**Hand-over after the visit to an estate landscaper**

They water small lawns on sloping housing estates and want a pop-up sprinkler: a spray head that sits flush with the soil, rises to water and drops clear of the mower. They would take 500,000 a year.

**What it meets**
- Below: a 1/2 inch NPT male nipple, wrench-tight.
- On top: their stock of female nozzles, thread 5/8-28, must also fit.
- Supply: 2.5 to 4 bar, with surges to 12 bar. The water carries grit.

**What it must do**
- Rise at least 45 mm, and be fully up at 0.55 bar, because the ends of their lines are weak.
- Give the nozzle 2.1 bar, within 0.2, at every head on the slope.
- Water any arc from shut to full circle without a change of parts. Aim by hand, in steps of 15° or less, with the water on.
- Throw at least 4 m on no more than 17 L/min at full circle. The gardener must be able to shorten the throw at the head.

**Limits**
- Retracted: no more than 115 mm high, since the pipes lie shallow, and 65 mm across, to suit their hole cutter.
- 100 g at most, as crews carry full cartons.
- 8,000 cycles in wet soil, sun and frost. People will tread on it.
- The insides must come out from above while the rest stays buried, and go back without any lining up.

**Money and maker**

We need a factory cost of about 1.50 dollars. Our maker is a plastics moulder that also winds springs. Its moulds can have slides but no unscrewing cores, and its coiler makes no spring whose mean diameter is over 16 times the wire.

---

**What the water and the user do to it**

The riser is about Ø20, so water pushes on some 317 mm². That is 127 N at 4 bar and 380 N in a 12 bar surge. The cap holds down the whole Ø38.6 neck bore, 1,170 mm², or 1.4 kN in a surge. At 0.55 bar only 17 N is left to lift the riser against its spring.

**Getting 50 mm of rise and a regulator into 115 mm**

1. *A buried can with a screw cap.* Riser, spring and seal lift out together. Brass loses on mass: the side wall alone of a can this size, 1 mm thick, weighs about 107 g, more than the whole head may. Body and cap are polypropylene (PP), which also serves the cost.

2. *The regulator goes inside the riser.* One at the zone valve can't correct for the slope. One under the riser adds its own 25.6 mm: even with the rise cut to 45 mm, the head would be about 134 mm high. Inside the riser it adds nothing, and the closed head is 113.8 mm high.

3. *The body's wall is 1.8 mm, and 1.6 mm at the neck's mouth.* There a surge gives 1.2 × 19.3 / 1.6 = 14.5 MPa, about half of PP's yield. The inlet boss stands 13.6 mm high inside a silt trap. At its lowest, the riser stays 1.2 mm above it.

**Stopping the riser without locking the aim**

4. *A step in the riser's wall meets an acetal stop ring under the seal.* The simpler stop would be the riser's bottom flange, through the aiming ring. But then water would clamp that ring and it couldn't click. The step bears on 34 mm², so a surge gives (380 − 13) / 34 = 11 MPa.

5. *A ratchet ring keys the riser to the body.* It slides on four ribs and lies on the riser's flange, with 12 ridges in 36 grooves, so a click is 10°. With friction of 0.2, a click takes about 0.06 N m with the riser down and 0.16 N m with it up and dry. Teeth and ribs are pointed, so the insides drop in at any angle.

6. *The return spring is 1.5 mm stainless wire on a mean diameter of 24 mm, an index of 16.* Its 20.5 active coils give 5.1 N down and 12.9 N up. Wire of 1.4 mm would be softer, but at that index its inside is 21.0 mm and won't pass the riser's Ø21.6 step. A head 12 mm lower has room for only 12.5 coils: from the same 5.1 N they would reach 17.9 N, or 0.56 bar before the seal's drag.

7. *The seal has two thin lips, Ø18.8.* That is smaller than nozzle and riser, except between the nozzle's grip ribs, where some water flushes past on the way up. The upper lip scrapes off grit and the lower one is pressed on by the water. The seal's flange is also the cap's gasket, 1.8 mm squeezed by 0.4. A stiff support carries it, and a ledge in the neck catches that support under a foot.

**One slot for every arc**

8. *Two matching one-turn spirals, one in the nozzle housing and one under a deflector.* Two overlapping half-discs would open only 180°. Here the deflector climbs 0.7 mm a turn on an M4 screw. The spirals stay in contact except between their two steps, where a slot opens.

9. *The lead sets the flow.* At full circle the slot is 2π × 5.2 × 0.7 × cos 40° = 17.5 mm². With about 1.5 bar left at the slot and a discharge factor of 0.8, that passes some 14.5 L/min.

10. *The same screw shortens the throw.* Its head comes down towards the throat of the filter, over three turns, while the user holds the deflector. The screw grips 7 mm of thread in the insert and 2.5 mm in the deflector, so it stands still while the arc is set.

**Holding 2.1 bar**

11. *A sliding flow tube throttles against a seat below it.* Nozzle pressure acts on 125 mm² of piston ring, against a spring of 24 N wide open and 28.3 N shut. That gives 1.92 to 2.27 bar. Two O-rings keep the water's pressure out of the spring's chamber, and a Ø1.2 hole vents it above the cap when the riser is up.

**Making 500,000 a year**

- Body, cap, seal support and filter: moulded PP. Riser, nozzle housing and seat plug: moulded ABS; riser and plug are the same plastic so that they weld.
- Stop ring, ratchet ring, flow tube, retainer, insert and deflector: moulded acetal, for sliding and for gripping threads.
- Without unscrewing cores, the threads of neck and spigot form between slides. The cap's thread is shallow enough to strip off its core. Inlet and nozzle threads are cut on a lathe.
- The seal is thermoplastic elastomer, moulded over its support. The support's plain bore lets out the steel behind the lower lip.
- Seal support, stop ring, retainer, filter and insert lie close inside a bore and are gated on a flat 0.6 mm deep, so the gate's stub stays clear.
- The flow tube's O-ring groove is turned, so no parting line crosses its floor.
- Insert and deflector are tapped in one pass with the spirals clamped shut, which puts thread and spirals in step.
- The throttle screw is cold headed and rolled from stainless steel. Both springs are coiled from stainless wire.
- Bought: EPDM O-rings 13 × 1.5 and 9 × 1.5.

**Assembly**

1. Fit the O-rings to flow tube and seat plug.
2. Put tube, control spring and retainer into the riser from below, and weld in the plug.
3. Slide ratchet ring, return spring, stop ring and seal over the riser, and hold the spring compressed.
4. Put the insert into the housing. Set the deflector in half open and turn it shut. Clamp, tap, and drive the screw in from below.
5. Drop in the filter and screw on the nozzle, finger-tight.
6. Lower everything into the body and screw on the cap. Test for leaks, lift and pattern.

**Check against the brief**

| Target | Verdict |
|---|---|
| 1/2 inch NPT; 5/8-28 nozzles | met |
| Rise 45 mm | met: 50 mm |
| Fully up at 0.55 bar | to be tested: the spring takes 12.9 N / 317 mm² = 0.41 bar, which leaves 4.5 N for the seal's drag |
| 2.1 ± 0.2 bar at the nozzle | **missed**: the spring alone keeps it, but at 4 bar the inlet's lift on the tube's end adds at least 0.04 bar, which makes 2.31, and O-ring drag may add 0.2 to 0.3 bar either way |
| Arc from shut to full circle | arc met: 0 to 360°; shut-off to be tested: the moulded lip weeps a little, which has to be measured and put to the buyer |
| Aim in 15° steps, water on | steps met: 10°; effort to be tested, about 0.4 N m at 4 bar |
| 17 L/min; throw 4 m | to be tested; flow estimated at 14.5 L/min |
| Throw shortened at the head | adjustment provided; its effect to be tested |
| 115 mm high, 65 mm across | met: 113.8 and 57 mm |
| 100 g | met: 93 g, of which the return spring's wire is 24 g |
| 12 bar surge, 8,000 cycles in wet soil, sun and frost, grit, treading | to be tested |
| Insides out from above, no lining up | met: the Ø38.2 support passes the Ø38.6 neck, and the teeth find the ribs at any angle |
| 1.50 dollars | not costed; served by plastics, stripped cap thread and few bought parts. The maker must quote for 500,000 a year, and say who threads, turns, welds and heads the screw |

**Untested lift, dragging regulator**

Both hold up the release, and the second is a change that the model below doesn't have yet.
- Tests must show that the riser is fully up at 0.55 bar, against the seal's drag, and still drops clear of the mower. The spring leaves 4.5 N for that drag at the top, and has 5.1 N against it at the bottom.
- The flow tube needs seals that drag less, at piston and stem, and the control spring a lower rate, as it leaves only 0.02 bar for drag at the low end and, with the inlet's lift, none at the high end. Both have to be worked out and tested, and cost money and room in the riser.

**Weak spots to settle before release**
- The return spring ends only about 2 mm short of solid. If grit fills that in tests, the riser's step must move up its wall; the rise has 5 mm to spare.
- The stop at full circle is 1.2 mm² of acetal against ABS, which crushes at about 0.2 N m. The nozzle must stay finger-tight, so that it comes loose first. With the water on, the user should therefore aim by the riser's wall. The stop still needs more area.
- With the riser up, the ratchet ring has about 6° of play on the ribs. If the aim wanders, they need less draft.
- The filter protects the nozzle, not the regulator, and moulding scatter may leave its rim slightly loose or pinched. The regulator needs a screen ahead of it, which isn't in the model yet, and the rim's tolerances have to be worked out.

design.py (build123d, millimetres) builds the pieces and their assembly, and ends with product, the parts list, where each made piece names the folder of its shop programs. Its other words: bodies: what moves as one, the first standing still; joins: how the copies of a body hold; joints: a tree, each at 0 in the pose drawn; holds_by: the pair that keeps a setting, or hand, or load; stops: copies that meet at the end of a range; followers: pushed along until they touch; springs: their two ends; order: each copy with the way it comes from, and how far; show: about six seconds of the product at work; stands: false if it is held, hung or bolted down; mounted: what a wall, door or bench holds; tube: a soft hose that may be pinched shut; yearly: how many are made in a year; spec: the ratings, loads, sizes and flows of such a product; lead: screwed in along its way.

FILE: design.py
"""Pop-up spray head: 2 inch rise, adjustable arc, 30 psi regulator in the riser."""

from math import atan, ceil, degrees, radians, tan

from build123d import *


SLOPE = tan(radians(0.6))  # draft of the long faces
LEAN = 0.1  # draft of the short faces, over their height
PLAY = 0.2  # a side, between mouldings that slide
ROOT = 0.5  # radius of inside corners
GATE_SINK = 0.6  # a flat keeps the gate's vestige clear of the bore round seal support, stop ring, retainer, filter and insert

# Threads. Those of neck and spigot are moulded between two slides. The moulds have no unscrewing cores, so inlet and nozzle are threaded afterwards
FLANK = tan(radians(30))
INLET_D, INLET_PITCH, INLET_DEPTH, INLET_FLAT, INLET_TAPER = 21.22, 25.4 / 14, 1.45, 0.07, 1 / 32  # 1/2-14 NPT female (ASME B1.20.1), at its mouth; taper a side
SPIGOT_D, SPIGOT_PITCH, SPIGOT_DEPTH, SPIGOT_FLAT, SPIGOT_PLAY = 25.4 * 5 / 8, 25.4 / 28, 0.5, 0.12, 0.06  # 5/8-28 UN, for interchangeable female nozzles
SCREW_D, LEAD = 4, 0.7  # M4 on the throttle screw; its pitch is the lead of the spirals too

# The cap's thread is coarse and shallow enough to be stripped off its core
NECK_R, NECK_TAPER, NECK_PITCH, NECK_TURNS, RIDGE_Z, RIDGE_H, RIDGE_W = 20.9, tan(radians(1.5)), 3, 3, 94, 1, 0.8
NECK_THREAD = dict(turn=360 * NECK_TURNS, lead=NECK_PITCH, taper=NECK_TAPER)

# Body
FOOT_R, FOOT_H, COVE_R, COVE_Z, COVE, CAN_R, CAN_TOP_R = 16, 5.3, 16.5, 3.2, 3, 19.2, 20.1
FLANGE_R, FLANGE_Z, FLANGE_T = 24, 88.3, 2
GUSSETS, GUSSET_H, GUSSET_W, GUSSET_TIP_W = 8, 6.5, 2.6, 1.5
LUGS, LUG_W, RIB_EDGE = 4, 3.2, 0.4
BODY_TURN = -7
WALL, FLOOR, TRAP_R, BOSS_R, BOSS_H = 1.8, 3, 14.4, 13, 13.6  # inlet boss inside a silt trap, as deep as a wrench-tight nipple
NECK_BORE_R, NECK_LEDGE_R = 19.3, 18.45  # the ledge catches the seal's support when the head is trodden on
GUIDES, GUIDE_TURN, GUIDE_R, GUIDE_Z, GUIDE_TOP, GUIDE_W = 4, 45, 16.3, 4.2, 72, 1.2  # ribs that key the ratchet ring
POINT_H, POINT_W = 2, 0.25  # ribs and the ring's teeth are pointed, so that the insides drop in at any angle
FLANGE_TOP = FLANGE_Z + FLANGE_T
INLET_TURNS = ceil(BOSS_H / INLET_PITCH) + 1  # right through the boss

# Cap
CAP_R, CAP_Z, CAP_H, CAP_RIM_H, CAP_EDGE, SKIRT_R = 28.5, 91.5, 18.5, 6.5, 1.5, 25
GRIPS, GRIP_R, GRIP_W, GRIP_TIP_W = 8, 27.8, 3.4, 2.2
CAP_TURN = 8
CAP_T, CAP_ROOT, CAP_RIM_T, CAP_RIM_CORE = 4, 2, 2, 3.5  # the rim is cored from below
CAP_TOP = CAP_Z + CAP_H
CEILING_Z = CAP_TOP - CAP_T

# Wiper seal, its support and the stop ring: heights from the cap's ceiling
SEAL_R, SEAL_CROWN, MOAT_R = 14.5, 0.8, 11.2  # a moat frees the scraper lip
SEAL_LAND, SEAL_BASE_R = 0.5, 15.5  # the seal sits in a cone of the cap
GASKET_T, GASKET_SQUEEZE = 1.8, 0.4  # with the cap hand-tight
LIP_R, LIP_T, LIP_TIP, HEEL_R, HEEL_Z, HEEL_T = 9.4, 0.65, 0.5, 10.25, 2.7, 1.2  # two thin lips, tight on nozzle and riser over the whole stroke
SUPPORT_R, SUPPORT_T, NEST_R, NEST_T, NEST_ROOT = 19.1, 1.8, 13.1, 2, 0.7  # stop ring and spring nest in the support
HAT_R, HAT_BORE_R, HAT_H = 13.8, 11.1, 3.4  # the steel behind the pressure lip draws out through this bore
STOP_RING_T = 1.2  # the ring under the lips seats the spring, guides the riser and is its top stop
NECK_TOP = CEILING_Z - GASKET_T + GASKET_SQUEEZE

# Riser
RISER_R, SHOULDER_Z, SHOULDER_EDGE = 9.7, 141, 0.7
RISER_Z, RISER_FLANGE_R, RISER_FLANGE_T = 64.2, 14.3, 1.8  # right down it stays 1.2 clear of boss and nipple
STOP_R = 10.8  # a step in its wall takes the water's thrust; the flange bears only the spring
SPIGOT_H, SPIGOT_BORE_R, SPIGOT_TURNS = 5.5, 6.2, 4.5
SOCKET_R, SOCKET_TOP = 8.5, 110  # takes retainer and seat plug
PISTON_GROOVE_R, CYLINDER_TOP, CYLINDER_MOUTH = 6.5, 125.5, 1.5  # bore of the regulator
VENT_D, VENT_DIMPLE = 1.2, 0.4  # at the back, sunk clear of the lips; it drains the floor of the control spring's chamber above the seal
RISER_L = SHOULDER_Z - RISER_Z
VENT_Z = SOCKET_TOP + VENT_D / 2 + LEAN

# Ratchet and return spring (5 N down, 13 N up, where the stop leaves it 2 short of solid)
CLICKS, RIDGES, CLICK_W, CLICK_H = 36, 12, 1.6, 0.5
RING_BORE_R, RING_R, RING_T, RING_TEETH, RING_TIP_R, RING_TOOTH_W = 11.3, 15.5, 1.1, 20, 17.1, 2.1
RING_Z = RISER_Z + RISER_FLANGE_T
SPRING_Z = RING_Z + RING_T
RETURN_SPRING = dict(wire=1.5, outer=25.5, active_coils=20.5, free_length=120, fitted_length=CEILING_Z - SPRING_Z)

# Nozzle: heights from the riser's shoulder
NOZZLE_R, BAND_R, BAND_H, BAND_RIBS, TOOTH_DEPTH = 9.5, 9.7, 6, 36, 0.45
SEAM_Z, SEAM = 13.5, 0.3  # where the spirals start at their outer edge, and the gap between them
RIM_R, RIM_Z, RIM_T, RIM_TEETH, RIM_CHAMFER = 12, 18.5, 2, 72, 0.5
CROWN_R, CROWN_T, CROWN_H = 7, 1, 1
ORIFICE_R, LAND_R, CONE_R, THROAT_TOP, LAND_ANGLE, SPRAY_ANGLE = 5.2, 6.1, 4.6, 10.2, 40, 25  # slot of 17 mm2 at full circle
TROUGH_R, TROUGH_DEPTH, TROUGH_TURN = 7.8, 1, 345  # frees the sheet of water; the rest of the turn is the fan's fixed edge
STEP_TURN = 90  # the steps of the spirals lie at the back, and are the stop at zero
# The stop at full circle: the deflector's arm sets off under a lug in the housing, and one lead higher meets it face to face
ARM_TURN, ARM_SPAN, ARM_TOP, ARM_TIP_T, ARM_GAP, ARC_LUG_T = 290, 40, 9.5, 0.8, 0.1, 1.1
NOZZLE_TURNS, SPLINE_Z = 6, 7.4  # turns of its thread, and where the splines start above it
INSERT_R, INSERT_BORE_R, INSERT_TOP, SPLINES, SPLINE_PLAY = 7.25, 5.9, 9, 36, 0.08  # the splines key it in any place
NUT_R, NUT_Z, NUT_TOP, WEBS, WEB_T, WEB_Z, WEB_TOP = 3.3, 0.7, 7.7, 4, 2, 5, 8.6  # the webs stay clear of the deflector's arm
STEM_R, WELL_R, WELL_Z, HUB_R, POCKET_Z = 2.9, 2.3, 14, 3.4, 15  # stem, screwdriver well and coring of the deflector
# One pass of a fluteless tap threads insert and deflector, in their housing, with the spirals clamped shut: so thread and spirals are in step.
# The acetal springs back and grips the screw without backlash: 0.07 N m in the deflector, 0.19 in the insert's longer thread
PILOT_D, STEM_THREAD_L, STEM_GUIDE_D = 3.5, 2.5, 4.1
STEM_Z = NUT_TOP + PLAY
STEM_THREAD_TOP = STEM_Z + STEM_THREAD_L

# The riser's travel: down until the deflector's rim lies on the seal, and the rest of the stroke up
STROKE = 50
FALL = SHOULDER_Z + RIM_Z - (CAP_TOP + SEAL_CROWN)
RISE = STROKE - FALL

# Throttle screw and filter
SCREW_L, SCREW_POINT, HEAD_R, HEAD_T, HEAD_EDGE, SLOT_W, SLOT_H, KEY_AF, KEY_H = 20, 0.5, 4, 1.5, 0.3, 0.8, 1.2, 2, 2
THROTTLE_TURNS = 3
FILTER_RIM_R, FILTER_RIM_T, FILTER_WALL, FILTER_CUP_R, THROAT_R, THROAT_H = 7.1, 0.8, 0.8, 5.3, 3.5, 1.3
BASKET_R, BASKET_Z, SIEVE_SLOTS, SIEVE_W = 2.95, -12.8, 16, 0.4
SHANK_R = (SCREW_D - 0.65 * LEAD) / 2
FILTER_TOP = SPIGOT_H + FILTER_RIM_T
THROAT_Z = NUT_Z - HEAD_T - THROTTLE_TURNS * LEAD

# Regulator (its spring balances 28 psi wide open, 33 psi shut)
CORD, SQUEEZE, GLAND_W = 1.5, 0.17, 2.1  # O-rings 13 x 1.5 and 9 x 1.5, lightly squeezed so that they slide
TUBE_R, TUBE_BORE_R, TUBE_DROP, TUBE_STROKE = 4.5, 3.4, 0.5, 1.8
EDGE_R, EDGE_W, WAIST_Z = 4.4, 0.3, 1  # the tube throttles at a narrow edge near its outside, so the inlet's pressure hardly lifts it
PISTON_H, PISTON_LAND, RETAINER_T, PLUG_H = 4.5, 1.2, 1.5, 4.5
WELD_R, WELD_H = 8.8, 1.9  # shear band of the plug, 0.25 a side of which melts into the riser's socket
SEAT_R, SEAT_T, SEAT_CONE_R, SEAT_CONE_H, BRIDGE_L, BRIDGE_W, PLUG_BORE_R = 4.65, 1.8, 2.2, 1.2, 14, 4, 4.75
GLAND_DEPTH = CORD * (1 - SQUEEZE)
CYLINDER_R = PISTON_GROOVE_R + GLAND_DEPTH
PISTON_R = CYLINDER_R - PLAY
SEAT_Z = -TUBE_DROP - TUBE_STROKE
PLUG_Z = SOCKET_TOP - RETAINER_T - PLUG_H
TUBE_Z = PLUG_Z - TUBE_DROP
TUBE_L = CYLINDER_TOP - TUBE_Z
PISTON_RING_Z = TUBE_L - PISTON_LAND - GLAND_W / 2
CONTROL_SPRING = dict(wire=1.2, outer=14.2, active_coils=3.5, free_length=21.2, fitted_length=CYLINDER_TOP - PISTON_H - SOCKET_TOP)


def outline(*points, plane=Plane.XZ):
    """A closed sketch through (radius, height) points; a third number rounds that corner."""
    with BuildSketch(plane) as sketch:
        Polygon(*(point[:2] for point in points), align=None)
        for r, z, radius in (point for point in points if len(point) == 3):
            fillet(sketch.vertices().sort_by_distance((r, z))[0], radius)
    return sketch.sketch


def rib(*levels, edge=0):
    """A radial rib on the +x side, lofted through levels of (height, inner radius, outer radius, width); edge rounds its outer face."""
    with BuildPart() as part:
        for z, inner, outer, width in levels:
            with BuildSketch(Plane.XY.offset(z)), Locations(((inner + outer) / 2, 0)):
                Rectangle(outer - inner, width)
        loft(ruled=True)
        if edge:
            fillet(part.faces().sort_by(Axis.X)[-1].edges().sort_by(Axis.Z)[:3], edge)
    return part.part


def serrated(radius, count):
    """The outline of a grip with flat-topped teeth."""
    corners = [(radius, -0.2), (radius, 0.2), (radius - TOOTH_DEPTH, 0.42), (radius - TOOTH_DEPTH, 0.58)]
    points = [Vector(r, 0).rotate(Axis.Z, (k + part) * 360 / count) for k in range(count) for r, part in corners]
    return outline(*((p.X, p.Y) for p in points), plane=Plane.XY)


def spiral(*points, turn=360, start=0, lead=LEAD, taper=0):
    """A section carried round the axis from the angle start, rising by one lead a turn and narrowing by the slope taper; in half turns."""
    count, parts = ceil(turn / 180), []
    rise = lead * turn / count / 360
    for k in range(count):
        section = [(r - k * rise * taper, z) for r, z in points]
        with BuildPart() as part:
            sweep(outline(*section), Edge.make_helix(lead, rise, section[0][0], angle=-degrees(atan(taper))), is_frenet=True)
        parts.append(Pos(0, 0, k * rise) * Rot(0, 0, start + k * turn / count) * part.part)
    return parts


def thread_form(tip_r, base_r, z, tip_w, lean=0):
    """The section of a 60 degree thread at height z; lean is the draft of its crest."""
    tip, base = tip_w / 2, tip_w / 2 + abs(tip_r - base_r) * FLANK
    return (tip_r + lean, z - tip), (tip_r, z + tip), (base_r, z + base), (base_r, z - base)


def neck_r(z):
    """The root of the neck's thread."""
    return NECK_R + (NECK_TOP - z) * NECK_TAPER


def cone(r, below=0):
    """The point of the spray cone at radius r, where the spiral starts. It is steeper over the land that seals."""
    drop = (NOZZLE_R - max(r, LAND_R)) * tan(radians(SPRAY_ANGLE)) + max(LAND_R - r, 0) * tan(radians(LAND_ANGLE))
    return r, SEAM_Z - drop - below


def click(z, inner, outer):
    """One V of the ratchet, hanging from height z."""
    with BuildPart() as part:
        extrude(outline((-CLICK_W / 2, z), (0, z - CLICK_H), (CLICK_W / 2, z), plane=Plane.YZ.offset(inner)), outer - inner, dir=(1, 0, 0))
    return part.part


def gate_flat(rim_r, z, height):
    """What a gate's flat takes off the +x side of a rim that stands on height z."""
    with BuildPart() as part:
        with BuildSketch(Plane.XY.offset(z)), Locations((rim_r, 0)):
            Rectangle(2 * GATE_SINK, 2 * rim_r)
        extrude(amount=height)
    return part.part


def tube(bore_r, outer_r, height):
    with BuildPart() as part:
        with BuildSketch():
            Circle(outer_r)
            Circle(bore_r, mode=Mode.SUBTRACT)
        extrude(amount=height)
    return part.part


def make_body(threaded=True):
    """As moulded, the inlet is a plain taper."""
    ledge, mid_r, taper = CEILING_Z - GASKET_T - SUPPORT_T - PLAY, CAN_TOP_R - WALL / 2, (GUIDE_TOP - GUIDE_Z) * SLOPE
    bore_r, groove_r = INLET_D / 2 - INLET_DEPTH, INLET_D / 2 + INLET_PITCH * INLET_TAPER
    with BuildPart() as body:
        revolve(outline(
            (bore_r, 0), (FOOT_R, 0, ROOT), (COVE_R, COVE_Z, COVE), (CAN_R, FOOT_H, ROOT), (CAN_TOP_R, FLANGE_Z), (FLANGE_R, FLANGE_Z),
            (FLANGE_R, FLANGE_TOP), (neck_r(FLANGE_TOP), FLANGE_TOP, ROOT), (NECK_R, NECK_TOP), (NECK_BORE_R, NECK_TOP), (NECK_BORE_R - LEAN / 2, ledge),
            (NECK_LEDGE_R, ledge), (CAN_TOP_R - WALL, FLANGE_Z), (CAN_R - WALL, FOOT_H + 1), (TRAP_R, FLOOR, ROOT),
            (BOSS_R + 2 * LEAN, FLOOR, ROOT), (BOSS_R, BOSS_H, ROOT), (bore_r - BOSS_H * INLET_TAPER, BOSS_H)), Axis.Z)
        if threaded:
            for half in spiral(*thread_form(groove_r, bore_r, -INLET_PITCH, INLET_FLAT), turn=360 * INLET_TURNS, lead=INLET_PITCH, taper=INLET_TAPER):
                add(half, mode=Mode.SUBTRACT)
        add(spiral(*thread_form(neck_r(RIDGE_Z) + RIDGE_H, neck_r(RIDGE_Z) - PLAY, RIDGE_Z, RIDGE_W), **NECK_THREAD))
        with PolarLocations(0, GUSSETS):
            add(rib((FLANGE_Z - GUSSET_H, mid_r, CAN_TOP_R + LEAN, GUSSET_TIP_W), (FLANGE_Z, mid_r, FLANGE_R - 0.3, GUSSET_W)))
        with PolarLocations(0, LUGS):
            add(rib((0, FOOT_R - 1, CAN_R - 0.25, LUG_W - 0.3), (FOOT_H, CAN_R - 0.9 * WALL, CAN_R - LEAN, LUG_W), edge=RIB_EDGE))
        with PolarLocations(0, GUIDES, GUIDE_TURN):
            add(rib((GUIDE_Z, GUIDE_R - taper, CAN_R - WALL + LEAN, GUIDE_W + 2 * taper), (GUIDE_TOP, GUIDE_R, mid_r, GUIDE_W),
                    (GUIDE_TOP + POINT_H, GUIDE_R + ROOT, mid_r, POINT_W)))
    return body.part


def make_cap():
    """Its thread bears up against the neck's."""
    rim_z, ceiling, bore_r = CAP_H - CAP_RIM_H, CAP_H - CAP_T, neck_r(CAP_Z) + RIDGE_H + PLAY
    cored, ridge = rim_z + CAP_RIM_CORE, RIDGE_Z + NECK_PITCH * (CAP_TURN - BODY_TURN) / 360
    start, crest_r = ridge - CAP_Z - RIDGE_W - (RIDGE_H - PLAY) * FLANK, neck_r(ridge) + PLAY
    with BuildPart() as cap:
        revolve(outline(
            (bore_r, 0), (SKIRT_R - 2 * LEAN, 0, RIB_EDGE), (SKIRT_R + LEAN, cored, ROOT), (CAP_R - CAP_RIM_T - LEAN, cored, ROOT),
            (CAP_R - CAP_RIM_T, rim_z), (CAP_R, rim_z), (CAP_R - LEAN, CAP_H, CAP_EDGE), (SEAL_R, CAP_H), (SEAL_R, CAP_H - SEAL_LAND),
            (SEAL_BASE_R, ceiling), (bore_r - ceiling * NECK_TAPER, ceiling, CAP_ROOT)), Axis.Z)
        with PolarLocations(0, GRIPS):
            add(rib((rim_z, SKIRT_R - 1, CAP_R - 1, GRIP_W + 2 * LEAN), (cored + 1, SKIRT_R - 1, CAP_R - 1, GRIP_W + 4 * LEAN)))
            add(rib((0, SKIRT_R - 1, GRIP_R, GRIP_TIP_W), (rim_z, SKIRT_R - 1, CAP_R - LEAN, GRIP_W), edge=RIB_EDGE))
        add(spiral(*thread_form(crest_r, bore_r + PLAY, start, RIDGE_W, LEAN), **NECK_THREAD))
    return cap.part


def hat():
    """The face of the support on which the seal is moulded, from the inside outward."""
    return (HAT_BORE_R, HEEL_Z), (HAT_BORE_R + HAT_H - HEEL_Z, HAT_H), (HAT_R, HAT_H), (NEST_R + NEST_T, -GASKET_T)


def make_seal_support():
    """Origin under the cap's ceiling. It is round, so the cap shuts at any angle."""
    under = -GASKET_T - SUPPORT_T
    with BuildPart() as support:
        revolve(outline(
            (HAT_BORE_R, STOP_RING_T), *hat(), (SUPPORT_R, -GASKET_T), (SUPPORT_R, under),
            (NEST_R + LEAN, under, ROOT), (NEST_R, STOP_RING_T, NEST_ROOT)), Axis.Z)
        add(gate_flat(SUPPORT_R, under, SUPPORT_T), mode=Mode.SUBTRACT)
    return support.part


def make_stop_ring():
    """It goes in either way up, and the spring holds it in the support."""
    rim_r = NEST_R - PLAY
    with BuildPart() as ring:
        revolve(outline((HEEL_R, 0), (rim_r, 0, ROOT), (rim_r, STOP_RING_T, ROOT), (HEEL_R, STOP_RING_T)), Axis.Z)
        add(gate_flat(rim_r, 0, STOP_RING_T), mode=Mode.SUBTRACT)
    return ring.part


def make_wiper_seal():
    """Origin under the cap's ceiling. Scraper lip above, pressure lip below, gasket flange outside."""
    top, heel_top, tip, root_r = CAP_T + SEAL_CROWN, HEEL_Z + HEEL_T, STOP_RING_T + PLAY, HEEL_R + LIP_T
    with BuildPart() as seal:
        revolve(outline(
            (LIP_R, top), (LIP_R + LIP_TIP, top), (root_r - 2 * LEAN, heel_top), (MOAT_R - 2 * LEAN, heel_top), (MOAT_R, top), (RIM_R, top),
            (SEAL_R, CAP_T), (SEAL_R, CAP_T - SEAL_LAND), (SEAL_BASE_R, 0), (NECK_R, 0, 1), (NECK_R, -GASKET_T), *reversed(hat()),
            (root_r, HEEL_Z), (LIP_R + LIP_T, tip), (LIP_R + 0.2, tip), (LIP_R, tip + 0.3),
            (HEEL_R, HEEL_Z + 0.2), (HEEL_R, heel_top - 0.55), (LIP_R, top - 0.4)), Axis.Z)
    return seal.part


def make_riser():
    """The thread of its spigot bears down on the nozzle's. Below the step its outside has little draft, to leave the return spring room."""
    top, stop = RISER_L + SPIGOT_H, CEILING_Z - RISE - RISER_Z
    crest_r, root_r = SPIGOT_D / 2 - SPIGOT_PLAY, SPIGOT_D / 2 - SPIGOT_DEPTH - LEAN
    start = RISER_L + SPIGOT_PITCH * (1 + (BODY_TURN - STEP_TURN) / 360) - SPIGOT_PLAY * FLANK
    cylinder, socket, weld, vent = (z - RISER_Z for z in (CYLINDER_TOP, SOCKET_TOP, PLUG_Z, VENT_Z))
    with BuildPart() as riser:
        revolve(outline(
            (WELD_R + LEAN + weld * SLOPE, 0), (RISER_FLANGE_R, 0), (RISER_FLANGE_R, RISER_FLANGE_T), (STOP_R + 3 * LEAN, RISER_FLANGE_T, PLAY),
            (STOP_R, stop), (RISER_R + (RISER_L - stop) * SLOPE, stop, PLAY), (RISER_R, RISER_L, SHOULDER_EDGE),
            (root_r, RISER_L, PLAY), (root_r, top), (SPIGOT_BORE_R, top),
            (SPIGOT_BORE_R + 3 * LEAN, cylinder), (CYLINDER_R - 0.03, cylinder), (CYLINDER_R + 1.5 * LEAN, socket + CYLINDER_MOUTH), (CYLINDER_R + 3 * LEAN, socket),
            (SOCKET_R - LEAN / 2, socket), (SOCKET_R + LEAN / 2, weld), (WELD_R + LEAN, weld - 0.3)), Axis.Z)
        add(spiral(*thread_form(crest_r, root_r - LEAN / 2, start, SPIGOT_FLAT), turn=360 * SPIGOT_TURNS, lead=SPIGOT_PITCH))
        with PolarLocations(0, CLICKS):
            add(click(RISER_FLANGE_T, RING_BORE_R + LEAN, RISER_FLANGE_R + 1), mode=Mode.SUBTRACT)
        with Locations(Plane((0, HEEL_R, vent), z_dir=(0, 1, 0))):
            CounterSinkHole(VENT_D / 2, VENT_D / 2 + 3 * VENT_DIMPLE, HEEL_R, 130)
    return riser.part

def make_ratchet_ring():
    """Any four gaps between its teeth run on the body's ribs; its ridges click in the riser's flange, either way round."""
    root_r = RISER_FLANGE_R + 2 * PLAY
    with BuildPart() as ring:
        add(tube(RING_BORE_R, RING_R, RING_T))
        with PolarLocations(0, RING_TEETH):
            add(rib((-POINT_H, root_r + ROOT, RING_TIP_R - LEAN, POINT_W), (0, root_r, RING_TIP_R, RING_TOOTH_W), (RING_T, root_r, RING_TIP_R, RING_TOOTH_W)))
        with PolarLocations(0, RIDGES):
            add(click(0, RING_BORE_R + 2 * PLAY, RISER_FLANGE_R - PLAY))
    return ring.part

def make_nozzle_housing(threaded=True):
    """Origin at the riser's shoulder. The spiral land round its throat is the fixed half of the arc valve."""
    core_r, thread_r, lug_r, lug_z = BAND_R - TOOTH_DEPTH - 0.2, SPIGOT_D / 2, STEM_R + PLAY, ARM_TOP + ARM_GAP
    top, bore_r = SEAM_Z + LEAD, thread_r - SPIGOT_DEPTH
    with BuildPart() as housing:
        revolve(outline(
            (thread_r + PLAY, 0), (core_r, 0), (core_r, BAND_H), (NOZZLE_R + LEAN, BAND_H), (NOZZLE_R - 0.05, top), (ORIFICE_R, top),
            (ORIFICE_R, THROAT_TOP), (INSERT_BORE_R, INSERT_TOP), (INSERT_BORE_R, SPLINE_Z), (bore_r - LEAN / 2, SPLINE_Z), (bore_r + LEAN / 2, SPIGOT_DEPTH)), Axis.Z)
        if threaded:
            for half in spiral(*thread_form(thread_r, bore_r - LEAN, -SPIGOT_PITCH, SPIGOT_FLAT), turn=360 * (NOZZLE_TURNS + 1), lead=SPIGOT_PITCH):
                add(half, mode=Mode.SUBTRACT)
        with BuildSketch(Plane.XY.offset(SPLINE_Z)):
            add(serrated(INSERT_R + SPLINE_PLAY, SPLINES))
        extrude(amount=INSERT_TOP - SPLINE_Z, mode=Mode.SUBTRACT)
        face = spiral(cone(CONE_R), cone(LAND_R), cone(BAND_R, SEAM), (BAND_R, top + 1), (CONE_R, top + 1))
        trough = spiral(cone(LAND_R, -0.1), cone(TROUGH_R, TROUGH_DEPTH), cone(NOZZLE_R - 0.5, -0.1), turn=TROUGH_TURN)
        for half in face + trough:
            add(half, mode=Mode.SUBTRACT)
        add(spiral((lug_r, lug_z), (LAND_R, lug_z), (LAND_R, lug_z + ARC_LUG_T), (lug_r, lug_z + ARC_LUG_T), turn=ARM_SPAN, start=ARM_TURN))
        with BuildSketch(Plane.XY.offset(BAND_H)):
            add(serrated(BAND_R, BAND_RIBS))
            Circle(thread_r + 0.5, mode=Mode.SUBTRACT)
        extrude(amount=-BAND_H, taper=1)
    return housing.part


def make_nozzle_insert():
    """Origin at the riser's shoulder. Water rises between the webs; the nut in the middle holds the screw."""
    inner_r, outer_r = NUT_R - 0.3, INSERT_BORE_R + 0.2
    with BuildPart() as web:
        extrude(outline((inner_r, WEB_Z), (INSERT_BORE_R - 0.2, FILTER_TOP), (outer_r, FILTER_TOP), (outer_r, WEB_TOP), (inner_r, NUT_TOP - LEAN)), WEB_T / 2, both=True)
    with BuildPart() as insert:
        with BuildSketch(Plane.XY.offset(FILTER_TOP)):
            add(serrated(INSERT_R, SPLINES))
            Circle(INSERT_BORE_R, mode=Mode.SUBTRACT)
        extrude(amount=INSERT_TOP - FILTER_TOP)
        with PolarLocations(0, WEBS):
            add(web.part)
        revolve(outline((SCREW_D / 2, NUT_Z), (NUT_R, NUT_Z), (NUT_R + LEAN, FILTER_TOP), (NUT_R, NUT_TOP), (SCREW_D / 2, NUT_TOP)), Axis.Z)
        add(gate_flat(INSERT_R, FILTER_TOP, INSERT_TOP - FILTER_TOP), mode=Mode.SUBTRACT)
    return insert.part


def make_deflector():
    """Origin at the riser's shoulder. Its spiral cone is the turning half of the arc valve; it climbs on the screw."""
    top, pocket_r, screw_r, guide_r, under = RIM_Z + RIM_T, CROWN_R - CROWN_T, SCREW_D / 2, STEM_GUIDE_D / 2, cone(CONE_R)[1]
    crown, arm_r, arm_top = top + CROWN_H, ORIFICE_R - ARM_GAP, ARM_TOP - LEAD * ARM_SPAN / 360
    with BuildPart() as deflector:
        revolve(outline((0, THROAT_TOP), (NOZZLE_R - LEAN, THROAT_TOP), (NOZZLE_R + 0.05, RIM_Z), (0, RIM_Z)), Axis.Z)
        for half in spiral((WELL_R, under), cone(CONE_R), cone(LAND_R), cone(BAND_R), (BAND_R, THROAT_TOP - 1), (WELL_R, THROAT_TOP - 1)):
            add(half, mode=Mode.SUBTRACT)
        revolve(outline((0, STEM_Z), (STEM_R, STEM_Z), (STEM_R + LEAN, WELL_Z), (0, WELL_Z)), Axis.Z)
        add(spiral((WELL_R + 0.3, STEM_Z), (arm_r, arm_top - ARM_TIP_T), (arm_r, arm_top), (WELL_R + 0.3, arm_top), turn=ARM_SPAN, start=ARM_TURN - ARM_SPAN))
        with BuildSketch(Plane.XY.offset(RIM_Z)):
            add(serrated(RIM_R, RIM_TEETH))
        extrude(amount=RIM_T)
        revolve(outline((RIM_R - RIM_CHAMFER, top), (RIM_R + RIM_CHAMFER, top), (RIM_R + RIM_CHAMFER, top - 2 * RIM_CHAMFER)), Axis.Z, mode=Mode.SUBTRACT)
        revolve(outline((0, top), (CROWN_R, top), (CROWN_R - LEAN, crown, 0.3), (0, crown)), Axis.Z)
        revolve(outline((HUB_R, crown), (HUB_R + LEAN, POCKET_Z - 0.5, ROOT), (pocket_r - LEAN, POCKET_Z, ROOT), (pocket_r, crown)), Axis.Z, mode=Mode.SUBTRACT)
        revolve(outline(
            (0, STEM_Z), (screw_r, STEM_Z), (screw_r, STEM_THREAD_TOP), (guide_r, STEM_THREAD_TOP), (guide_r, WELL_Z),
            (WELL_R - LEAN, WELL_Z + 0.5), (WELL_R, crown), (0, crown)), Axis.Z, mode=Mode.SUBTRACT)
    return deflector.part


def make_throttle_screw():
    """Origin on top of the valve head. The factory drives it by the socket in the head, the user by the slot in the tip."""
    with BuildPart() as screw:
        revolve(outline(
            (0, -HEAD_T), (HEAD_R - HEAD_EDGE, -HEAD_T), (HEAD_R, HEAD_EDGE - HEAD_T), (HEAD_R, 0), (SHANK_R, 0), (SHANK_R, LEAD),
            (SCREW_D / 2, LEAD), (SCREW_D / 2, SCREW_L - 2 * SCREW_POINT), (SCREW_D / 2 - SCREW_POINT, SCREW_L), (0, SCREW_L)), Axis.Z)
        with Locations((0, 0, SCREW_L)):
            Box(2 * SCREW_D, SLOT_W, 2 * SLOT_H, mode=Mode.SUBTRACT)
        with BuildSketch(Plane.XY.offset(-HEAD_T)):
            RegularPolygon(KEY_AF / 2, 6, major_radius=False)
        extrude(amount=KEY_H, mode=Mode.SUBTRACT)
    return screw.part


def make_filter():
    """Origin at the riser's shoulder. The floor round its throat is the throttle's seat."""
    seat_r, outer_r = FILTER_CUP_R - LEAN, FILTER_CUP_R + FILTER_WALL
    under, sieve_top, bottom = THROAT_Z - FILTER_WALL - LEAN, THROAT_Z - THROAT_H, BASKET_Z - FILTER_WALL
    with BuildPart() as basket:
        revolve(outline(
            (0, bottom), (BASKET_R + FILTER_WALL, bottom), (THROAT_R + FILTER_WALL, under, 0.3), (seat_r + FILTER_WALL, under, 1),
            (outer_r, SPIGOT_H, LEAN), (FILTER_RIM_R, SPIGOT_H), (FILTER_RIM_R, FILTER_TOP), (INSERT_BORE_R, FILTER_TOP),
            (FILTER_CUP_R, SPIGOT_H), (seat_r, THROAT_Z, ROOT), (THROAT_R, THROAT_Z), (BASKET_R, BASKET_Z), (0, BASKET_Z)), Axis.Z)
        with PolarLocations(0, SIEVE_SLOTS):
            add(rib((bottom, BASKET_R - 0.15, outer_r, SIEVE_W + 2 * (sieve_top - bottom) * SLOPE), (sieve_top, THROAT_R - 0.15, outer_r, SIEVE_W)), mode=Mode.SUBTRACT)
        add(gate_flat(FILTER_RIM_R, SPIGOT_H, FILTER_RIM_T), mode=Mode.SUBTRACT)
    return basket.part


def make_flow_tube(grooved=True):
    """The O-ring's groove is turned after moulding, so that no parting line crosses its floor."""
    under, low, high = TUBE_L - PISTON_H, PISTON_RING_Z - GLAND_W / 2, PISTON_RING_Z + GLAND_W / 2
    with BuildPart() as piston:
        revolve(outline(
            (TUBE_BORE_R, WAIST_Z), (EDGE_R - EDGE_W, 0), (EDGE_R, 0), (TUBE_R - 0.03, 0.4), (TUBE_R + 1.5 * LEAN, under, ROOT), (PISTON_R, under),
            (PISTON_R, TUBE_L), (PISTON_GROOVE_R - 1, TUBE_L), (TUBE_BORE_R + 2 * LEAN, under - 0.5)), Axis.Z)
        if grooved:
            revolve(outline((CYLINDER_R, low), (PISTON_GROOVE_R, low, PLAY), (PISTON_GROOVE_R, high, PLAY), (CYLINDER_R, high)), Axis.Z, mode=Mode.SUBTRACT)
    return piston.part


def make_retainer():
    rim_r = SOCKET_R - 0.1
    with BuildPart() as retainer:
        add(tube(TUBE_R + 0.3, rim_r, RETAINER_T))
        add(gate_flat(rim_r, 0, RETAINER_T), mode=Mode.SUBTRACT)
    return retainer.part


def make_seat_plug():
    """Origin on the underside of its ring. Water enters on both sides of the bridge below, which carries the seat."""
    gland_r, bottom = TUBE_R + GLAND_DEPTH, SEAT_Z - SEAT_T
    with BuildPart() as plug:
        revolve(outline((0, 0), (WELD_R, 0), (WELD_R, WELD_H), (SOCKET_R - LEAN / 2, WELD_H), (SOCKET_R - LEAN, PLUG_H), (0, PLUG_H)), Axis.Z)
        with BuildSketch():
            Rectangle(BRIDGE_W, BRIDGE_L)
        extrude(amount=bottom, taper=2)
        revolve(outline((0, bottom), (SEAT_R - 2 * LEAN, bottom), (SEAT_R - LEAN, SEAT_Z), (0, SEAT_Z)), Axis.Z)
        revolve(outline(
            (0, SEAT_Z + SEAT_CONE_H), (0.4, SEAT_Z + SEAT_CONE_H), (SEAT_CONE_R, SEAT_Z), (SEAT_R, SEAT_Z), (PLUG_BORE_R, 0),
            (PLUG_BORE_R, PLUG_H - GLAND_W), (gland_r, PLUG_H - GLAND_W, PLAY), (gland_r, PLUG_H), (0, PLUG_H)), Axis.Z, mode=Mode.SUBTRACT)
    return plug.part


def coil(spring):
    return tube(spring["outer"] / 2 - spring["wire"], spring["outer"] / 2, spring["fitted_length"])


def make_return_spring():
    return coil(RETURN_SPRING)


def make_control_spring():
    return coil(CONTROL_SPRING)


def make_o_ring(bore):
    with BuildPart() as ring:
        Torus((bore + CORD) / 2, CORD / 2)
    return ring.part


if __name__ == "__main__":
    nozzle = Location((0, 0, SHOULDER_Z), STEP_TURN)
    assembly = Compound(children=[
        Location((0, 0, 0), BODY_TURN) * make_body(),  # Body-1
        Location((0, 0, CAP_Z), CAP_TURN) * make_cap(),  # Cap-1
        Location((0, 0, CEILING_Z)) * make_wiper_seal(),  # Wiper seal-1
        Location((0, 0, CEILING_Z)) * make_seal_support(),  # Seal support-1
        Location((0, 0, CEILING_Z)) * make_stop_ring(),  # Stop ring-1
        Location((0, 0, SPRING_Z)) * make_return_spring(),  # Return spring-1
        Location((0, 0, RING_Z), BODY_TURN) * make_ratchet_ring(),  # Ratchet ring-1
        Location((0, 0, RISER_Z), BODY_TURN) * make_riser(),  # Riser-1
        Location((0, 0, TUBE_Z)) * make_flow_tube(),  # Flow tube-1
        Location((0, 0, TUBE_Z + PISTON_RING_Z)) * make_o_ring(2 * PISTON_GROOVE_R),  # Piston O-ring-1
        Location((0, 0, SOCKET_TOP)) * make_control_spring(),  # Control spring-1
        Location((0, 0, PLUG_Z + PLUG_H)) * make_retainer(),  # Retainer-1
        Location((0, 0, PLUG_Z + PLUG_H - GLAND_W / 2)) * make_o_ring(2 * TUBE_R),  # Stem O-ring-1
        Location((0, 0, PLUG_Z)) * make_seat_plug(),  # Seat plug-1
        nozzle * make_filter(),  # Filter-1
        nozzle * make_nozzle_housing(),  # Nozzle housing-1
        nozzle * make_nozzle_insert(),  # Nozzle insert-1
        nozzle * make_deflector(),  # Deflector-1
        Location((0, 0, SHOULDER_Z + NUT_Z)) * make_throttle_screw(),  # Throttle screw-1
    ])


def made(folder, material, finish, *threads):
    return {"folder": folder, "material": material, "finish": finish, **({"threads": list(threads)} if threads else {})}


def thread(male, start, end):
    return {"male": male, "d": SCREW_D, "pitch": LEAD, "from": [0, 0, start], "to": [0, 0, end]}


BLACK, WHITE, ACETAL = "#1c1c1c plastic", "white plastic", "acetal (POM)"
UP, DOWN = [0, 0, 1], [0, 0, -1]
AXIS = {"at": [0, 0, SHOULDER_Z], "axis": UP}

product = {
    "name": "Pop-up spray head",
    "yearly": 500000,
    "pieces": {
        "Body": made("body", "PP", BLACK),
        "Cap": made("cap", "PP", BLACK),
        "Wiper seal": made("wiper_seal", "TPE", WHITE),
        "Seal support": made("seal_support", "PP", WHITE),
        "Stop ring": made("stop_ring", ACETAL, WHITE),
        "Return spring": made("return_spring", "stainless steel 304", "stainless steel"),
        "Ratchet ring": made("ratchet_ring", ACETAL, WHITE),
        "Riser": made("riser", "ABS", BLACK),
        "Flow tube": made("flow_tube", ACETAL, WHITE),
        "Piston O-ring": {"bought": "ORING 13x1.5", "material": "rubber EPDM"},  # both are 50 Shore A and silicone-greased
        "Control spring": made("control_spring", "stainless steel 304", "stainless steel"),
        "Retainer": made("retainer", ACETAL, WHITE),
        "Stem O-ring": {"bought": "ORING 9x1.5", "material": "rubber EPDM"},
        "Seat plug": made("seat_plug", "ABS", BLACK),
        "Filter": made("filter", "PP", WHITE),
        "Nozzle housing": made("nozzle_housing", "ABS", BLACK),
        "Nozzle insert": made("nozzle_insert", ACETAL, BLACK, thread(False, NUT_Z, NUT_TOP)),
        "Deflector": made("deflector", ACETAL, BLACK, thread(False, STEM_Z, STEM_THREAD_TOP)),
        "Throttle screw": made("throttle_screw", "stainless steel 304", "stainless steel", thread(True, SCREW_L, LEAD)),
    },
    "bodies": {
        "body": ["Body-1", "Cap-1", "Wiper seal-1", "Seal support-1", "Stop ring-1"],
        "riser": ["Riser-1", "Retainer-1", "Stem O-ring-1", "Seat plug-1", "Control spring-1", "Filter-1", "Nozzle housing-1", "Nozzle insert-1"],
        "ring": ["Ratchet ring-1"],
        "deflector": ["Deflector-1"],
        "screw": ["Throttle screw-1"],
        "tube": ["Flow tube-1", "Piston O-ring-1"],
    },
    "joins": [["Wiper seal-1", "Seal support-1", "overmould"], ["Seat plug-1", "Riser-1", "weld"]],  # the weld is ultrasonic
    "joints": [
        # The pair is a detent that holds only the turn and clicks over both ways; water holds the slide up and the spring brings it down
        # The range is for the arc shut: at full arc the riser sinks one lead further
        {"name": "riser", "type": "turn-slide", "on": "body", "moves": "riser", **AXIS, "range": [-FALL, RISE], "holds_by": ["Ratchet ring-1", "Riser-1"]},
        # The ring rides on the riser's flange and has no stops of its own
        {"name": "ratchet", "type": "slide", "on": "body", "moves": "ring", **AXIS, "range": [-FALL, RISE + CLICK_H]},
        # The deflector climbs on the screw, which stands still in the insert. As on such nozzles, the rim is held while the screw is turned
        {"name": "arc", "type": "screw", "on": "riser", "moves": "deflector", **AXIS, "pitch": LEAD, "range": [0, 360], "holds_by": ["Deflector-1", "Throttle screw-1"]},
        {"name": "throw", "type": "screw", "on": "riser", "moves": "screw", **AXIS, "pitch": LEAD, "range": [-360 * THROTTLE_TURNS, 0],
         "holds_by": ["Throttle screw-1", "Nozzle insert-1"]},
        # The tube is round and free to turn as well
        {"name": "regulator", "type": "slide", "on": "riser", "moves": "tube", **AXIS, "range": [-TUBE_STROKE, 0], "holds_by": "load"},
    ],
    "stops": [
        {"joint": "riser.slide", "at": RISE, "between": ["Riser-1", "Stop ring-1"]},
        {"joint": "riser.slide", "at": -FALL, "between": ["Deflector-1", "Wiper seal-1"]},
        {"joint": "arc", "at": 0, "between": ["Deflector-1", "Nozzle housing-1"]},
        {"joint": "arc", "at": 360, "between": ["Deflector-1", "Nozzle housing-1"]},
        {"joint": "throw", "at": 0, "between": ["Throttle screw-1", "Nozzle insert-1"]},
        {"joint": "throw", "at": -360 * THROTTLE_TURNS, "between": ["Throttle screw-1", "Filter-1"]},
        {"joint": "regulator", "at": 0, "between": ["Flow tube-1", "Riser-1"]},
        {"joint": "regulator", "at": -TUBE_STROKE, "between": ["Flow tube-1", "Seat plug-1"]},
    ],
    "followers": [{"joint": "ratchet", "between": ["Ratchet ring-1", "Riser-1"], "toward": -1}],
    "springs": [
        {"copy": "Return spring-1", "from": ["ring", [0, 0, SPRING_Z]], "to": ["body", [0, 0, CEILING_Z]]},
        {"copy": "Control spring-1", "from": ["riser", [0, 0, SOCKET_TOP]], "to": ["tube", [0, 0, CYLINDER_TOP - PISTON_H]]},
    ],
    "order": [
        {"put": ["Body-1"]},
        {"group": "piston", "steps": [{"put": ["Flow tube-1"]}, {"put": ["Piston O-ring-1"], "from": UP, "travel": 10}]},
        {"group": "plug", "steps": [{"put": ["Seat plug-1"]}, {"put": ["Stem O-ring-1"], "from": UP, "travel": 10}]},
        {"group": "seal", "steps": [{"put": ["Seal support-1"]}, {"put": ["Wiper seal-1"], "from": UP, "travel": 15}]},
        {"group": "nozzle", "steps": [
            {"put": ["Nozzle housing-1"]},
            {"put": ["Nozzle insert-1"], "from": DOWN, "travel": 15},
            {"put": ["Deflector-1"], "path": [[0, 0, LEAD / 2], [0, 0, 15]], "lead": LEAD, "at": [0, 0, SHOULDER_Z]},  # set in half open, and turned shut
            {"put": ["Throttle screw-1"], "from": DOWN, "travel": 25}]},
        {"group": "insides", "steps": [
            {"put": ["Riser-1"]},
            {"put": ["@piston"], "from": DOWN, "travel": 67},
            {"put": ["Control spring-1"], "from": DOWN, "travel": 62},
            {"put": ["Retainer-1"], "from": DOWN, "travel": 52},
            {"put": ["@plug"], "from": DOWN, "travel": 52},
            {"put": ["Ratchet ring-1"], "from": UP, "travel": 87},
            {"put": ["Return spring-1"], "from": UP, "travel": 87},
            {"put": ["Stop ring-1"], "from": UP, "travel": 50},
            {"put": ["@seal"], "from": UP, "travel": 50},
            {"put": ["Filter-1"], "from": UP, "travel": 25},
            {"put": ["@nozzle"], "path": [[0, 0, NOZZLE_TURNS * SPIGOT_PITCH], [0, 0, 20]], "lead": SPIGOT_PITCH, "at": [0, 0, SHOULDER_Z]}]},
        {"put": ["@insides"], "from": UP, "travel": 52},
        {"put": ["Cap-1"], "path": [[0, 0, 5 * NECK_PITCH], [0, 0, 60]], "lead": NECK_PITCH, "at": [0, 0, CAP_Z]},
    ],
    "show": [
        {"move": {"riser.slide": -FALL}, "seconds": 1.2},
        {"move": {"riser.slide": RISE, "regulator": -1.2}, "seconds": 1},
        {"move": {"riser.turn": 90}, "seconds": 1.2},
        {"move": {"arc": 270}, "seconds": 1.6},
        {"move": {"throw": -720}, "seconds": 1},
    ],
    "stands": False,
    "mounted": ["Body-1"],
    "spec": {
        "size": [57, 57, 163],
        "grams": 93,
        "mates": [["Body-1", "1/2 NPT"]],
        "loads": [{"in": "Body-1", "bar": 4.8}],
        "flows": [{"of": "water", "bar": 4.8, "in": [0, 0, 3], "out": [0, -TROUGH_R, SHOULDER_Z + cone(TROUGH_R, TROUGH_DEPTH / 2)[1] + LEAD / 2],
                   "open": {"arc": 360}, "shut": {"arc": 0}}],  # shut, the moulded lip still weeps a little
    },
}
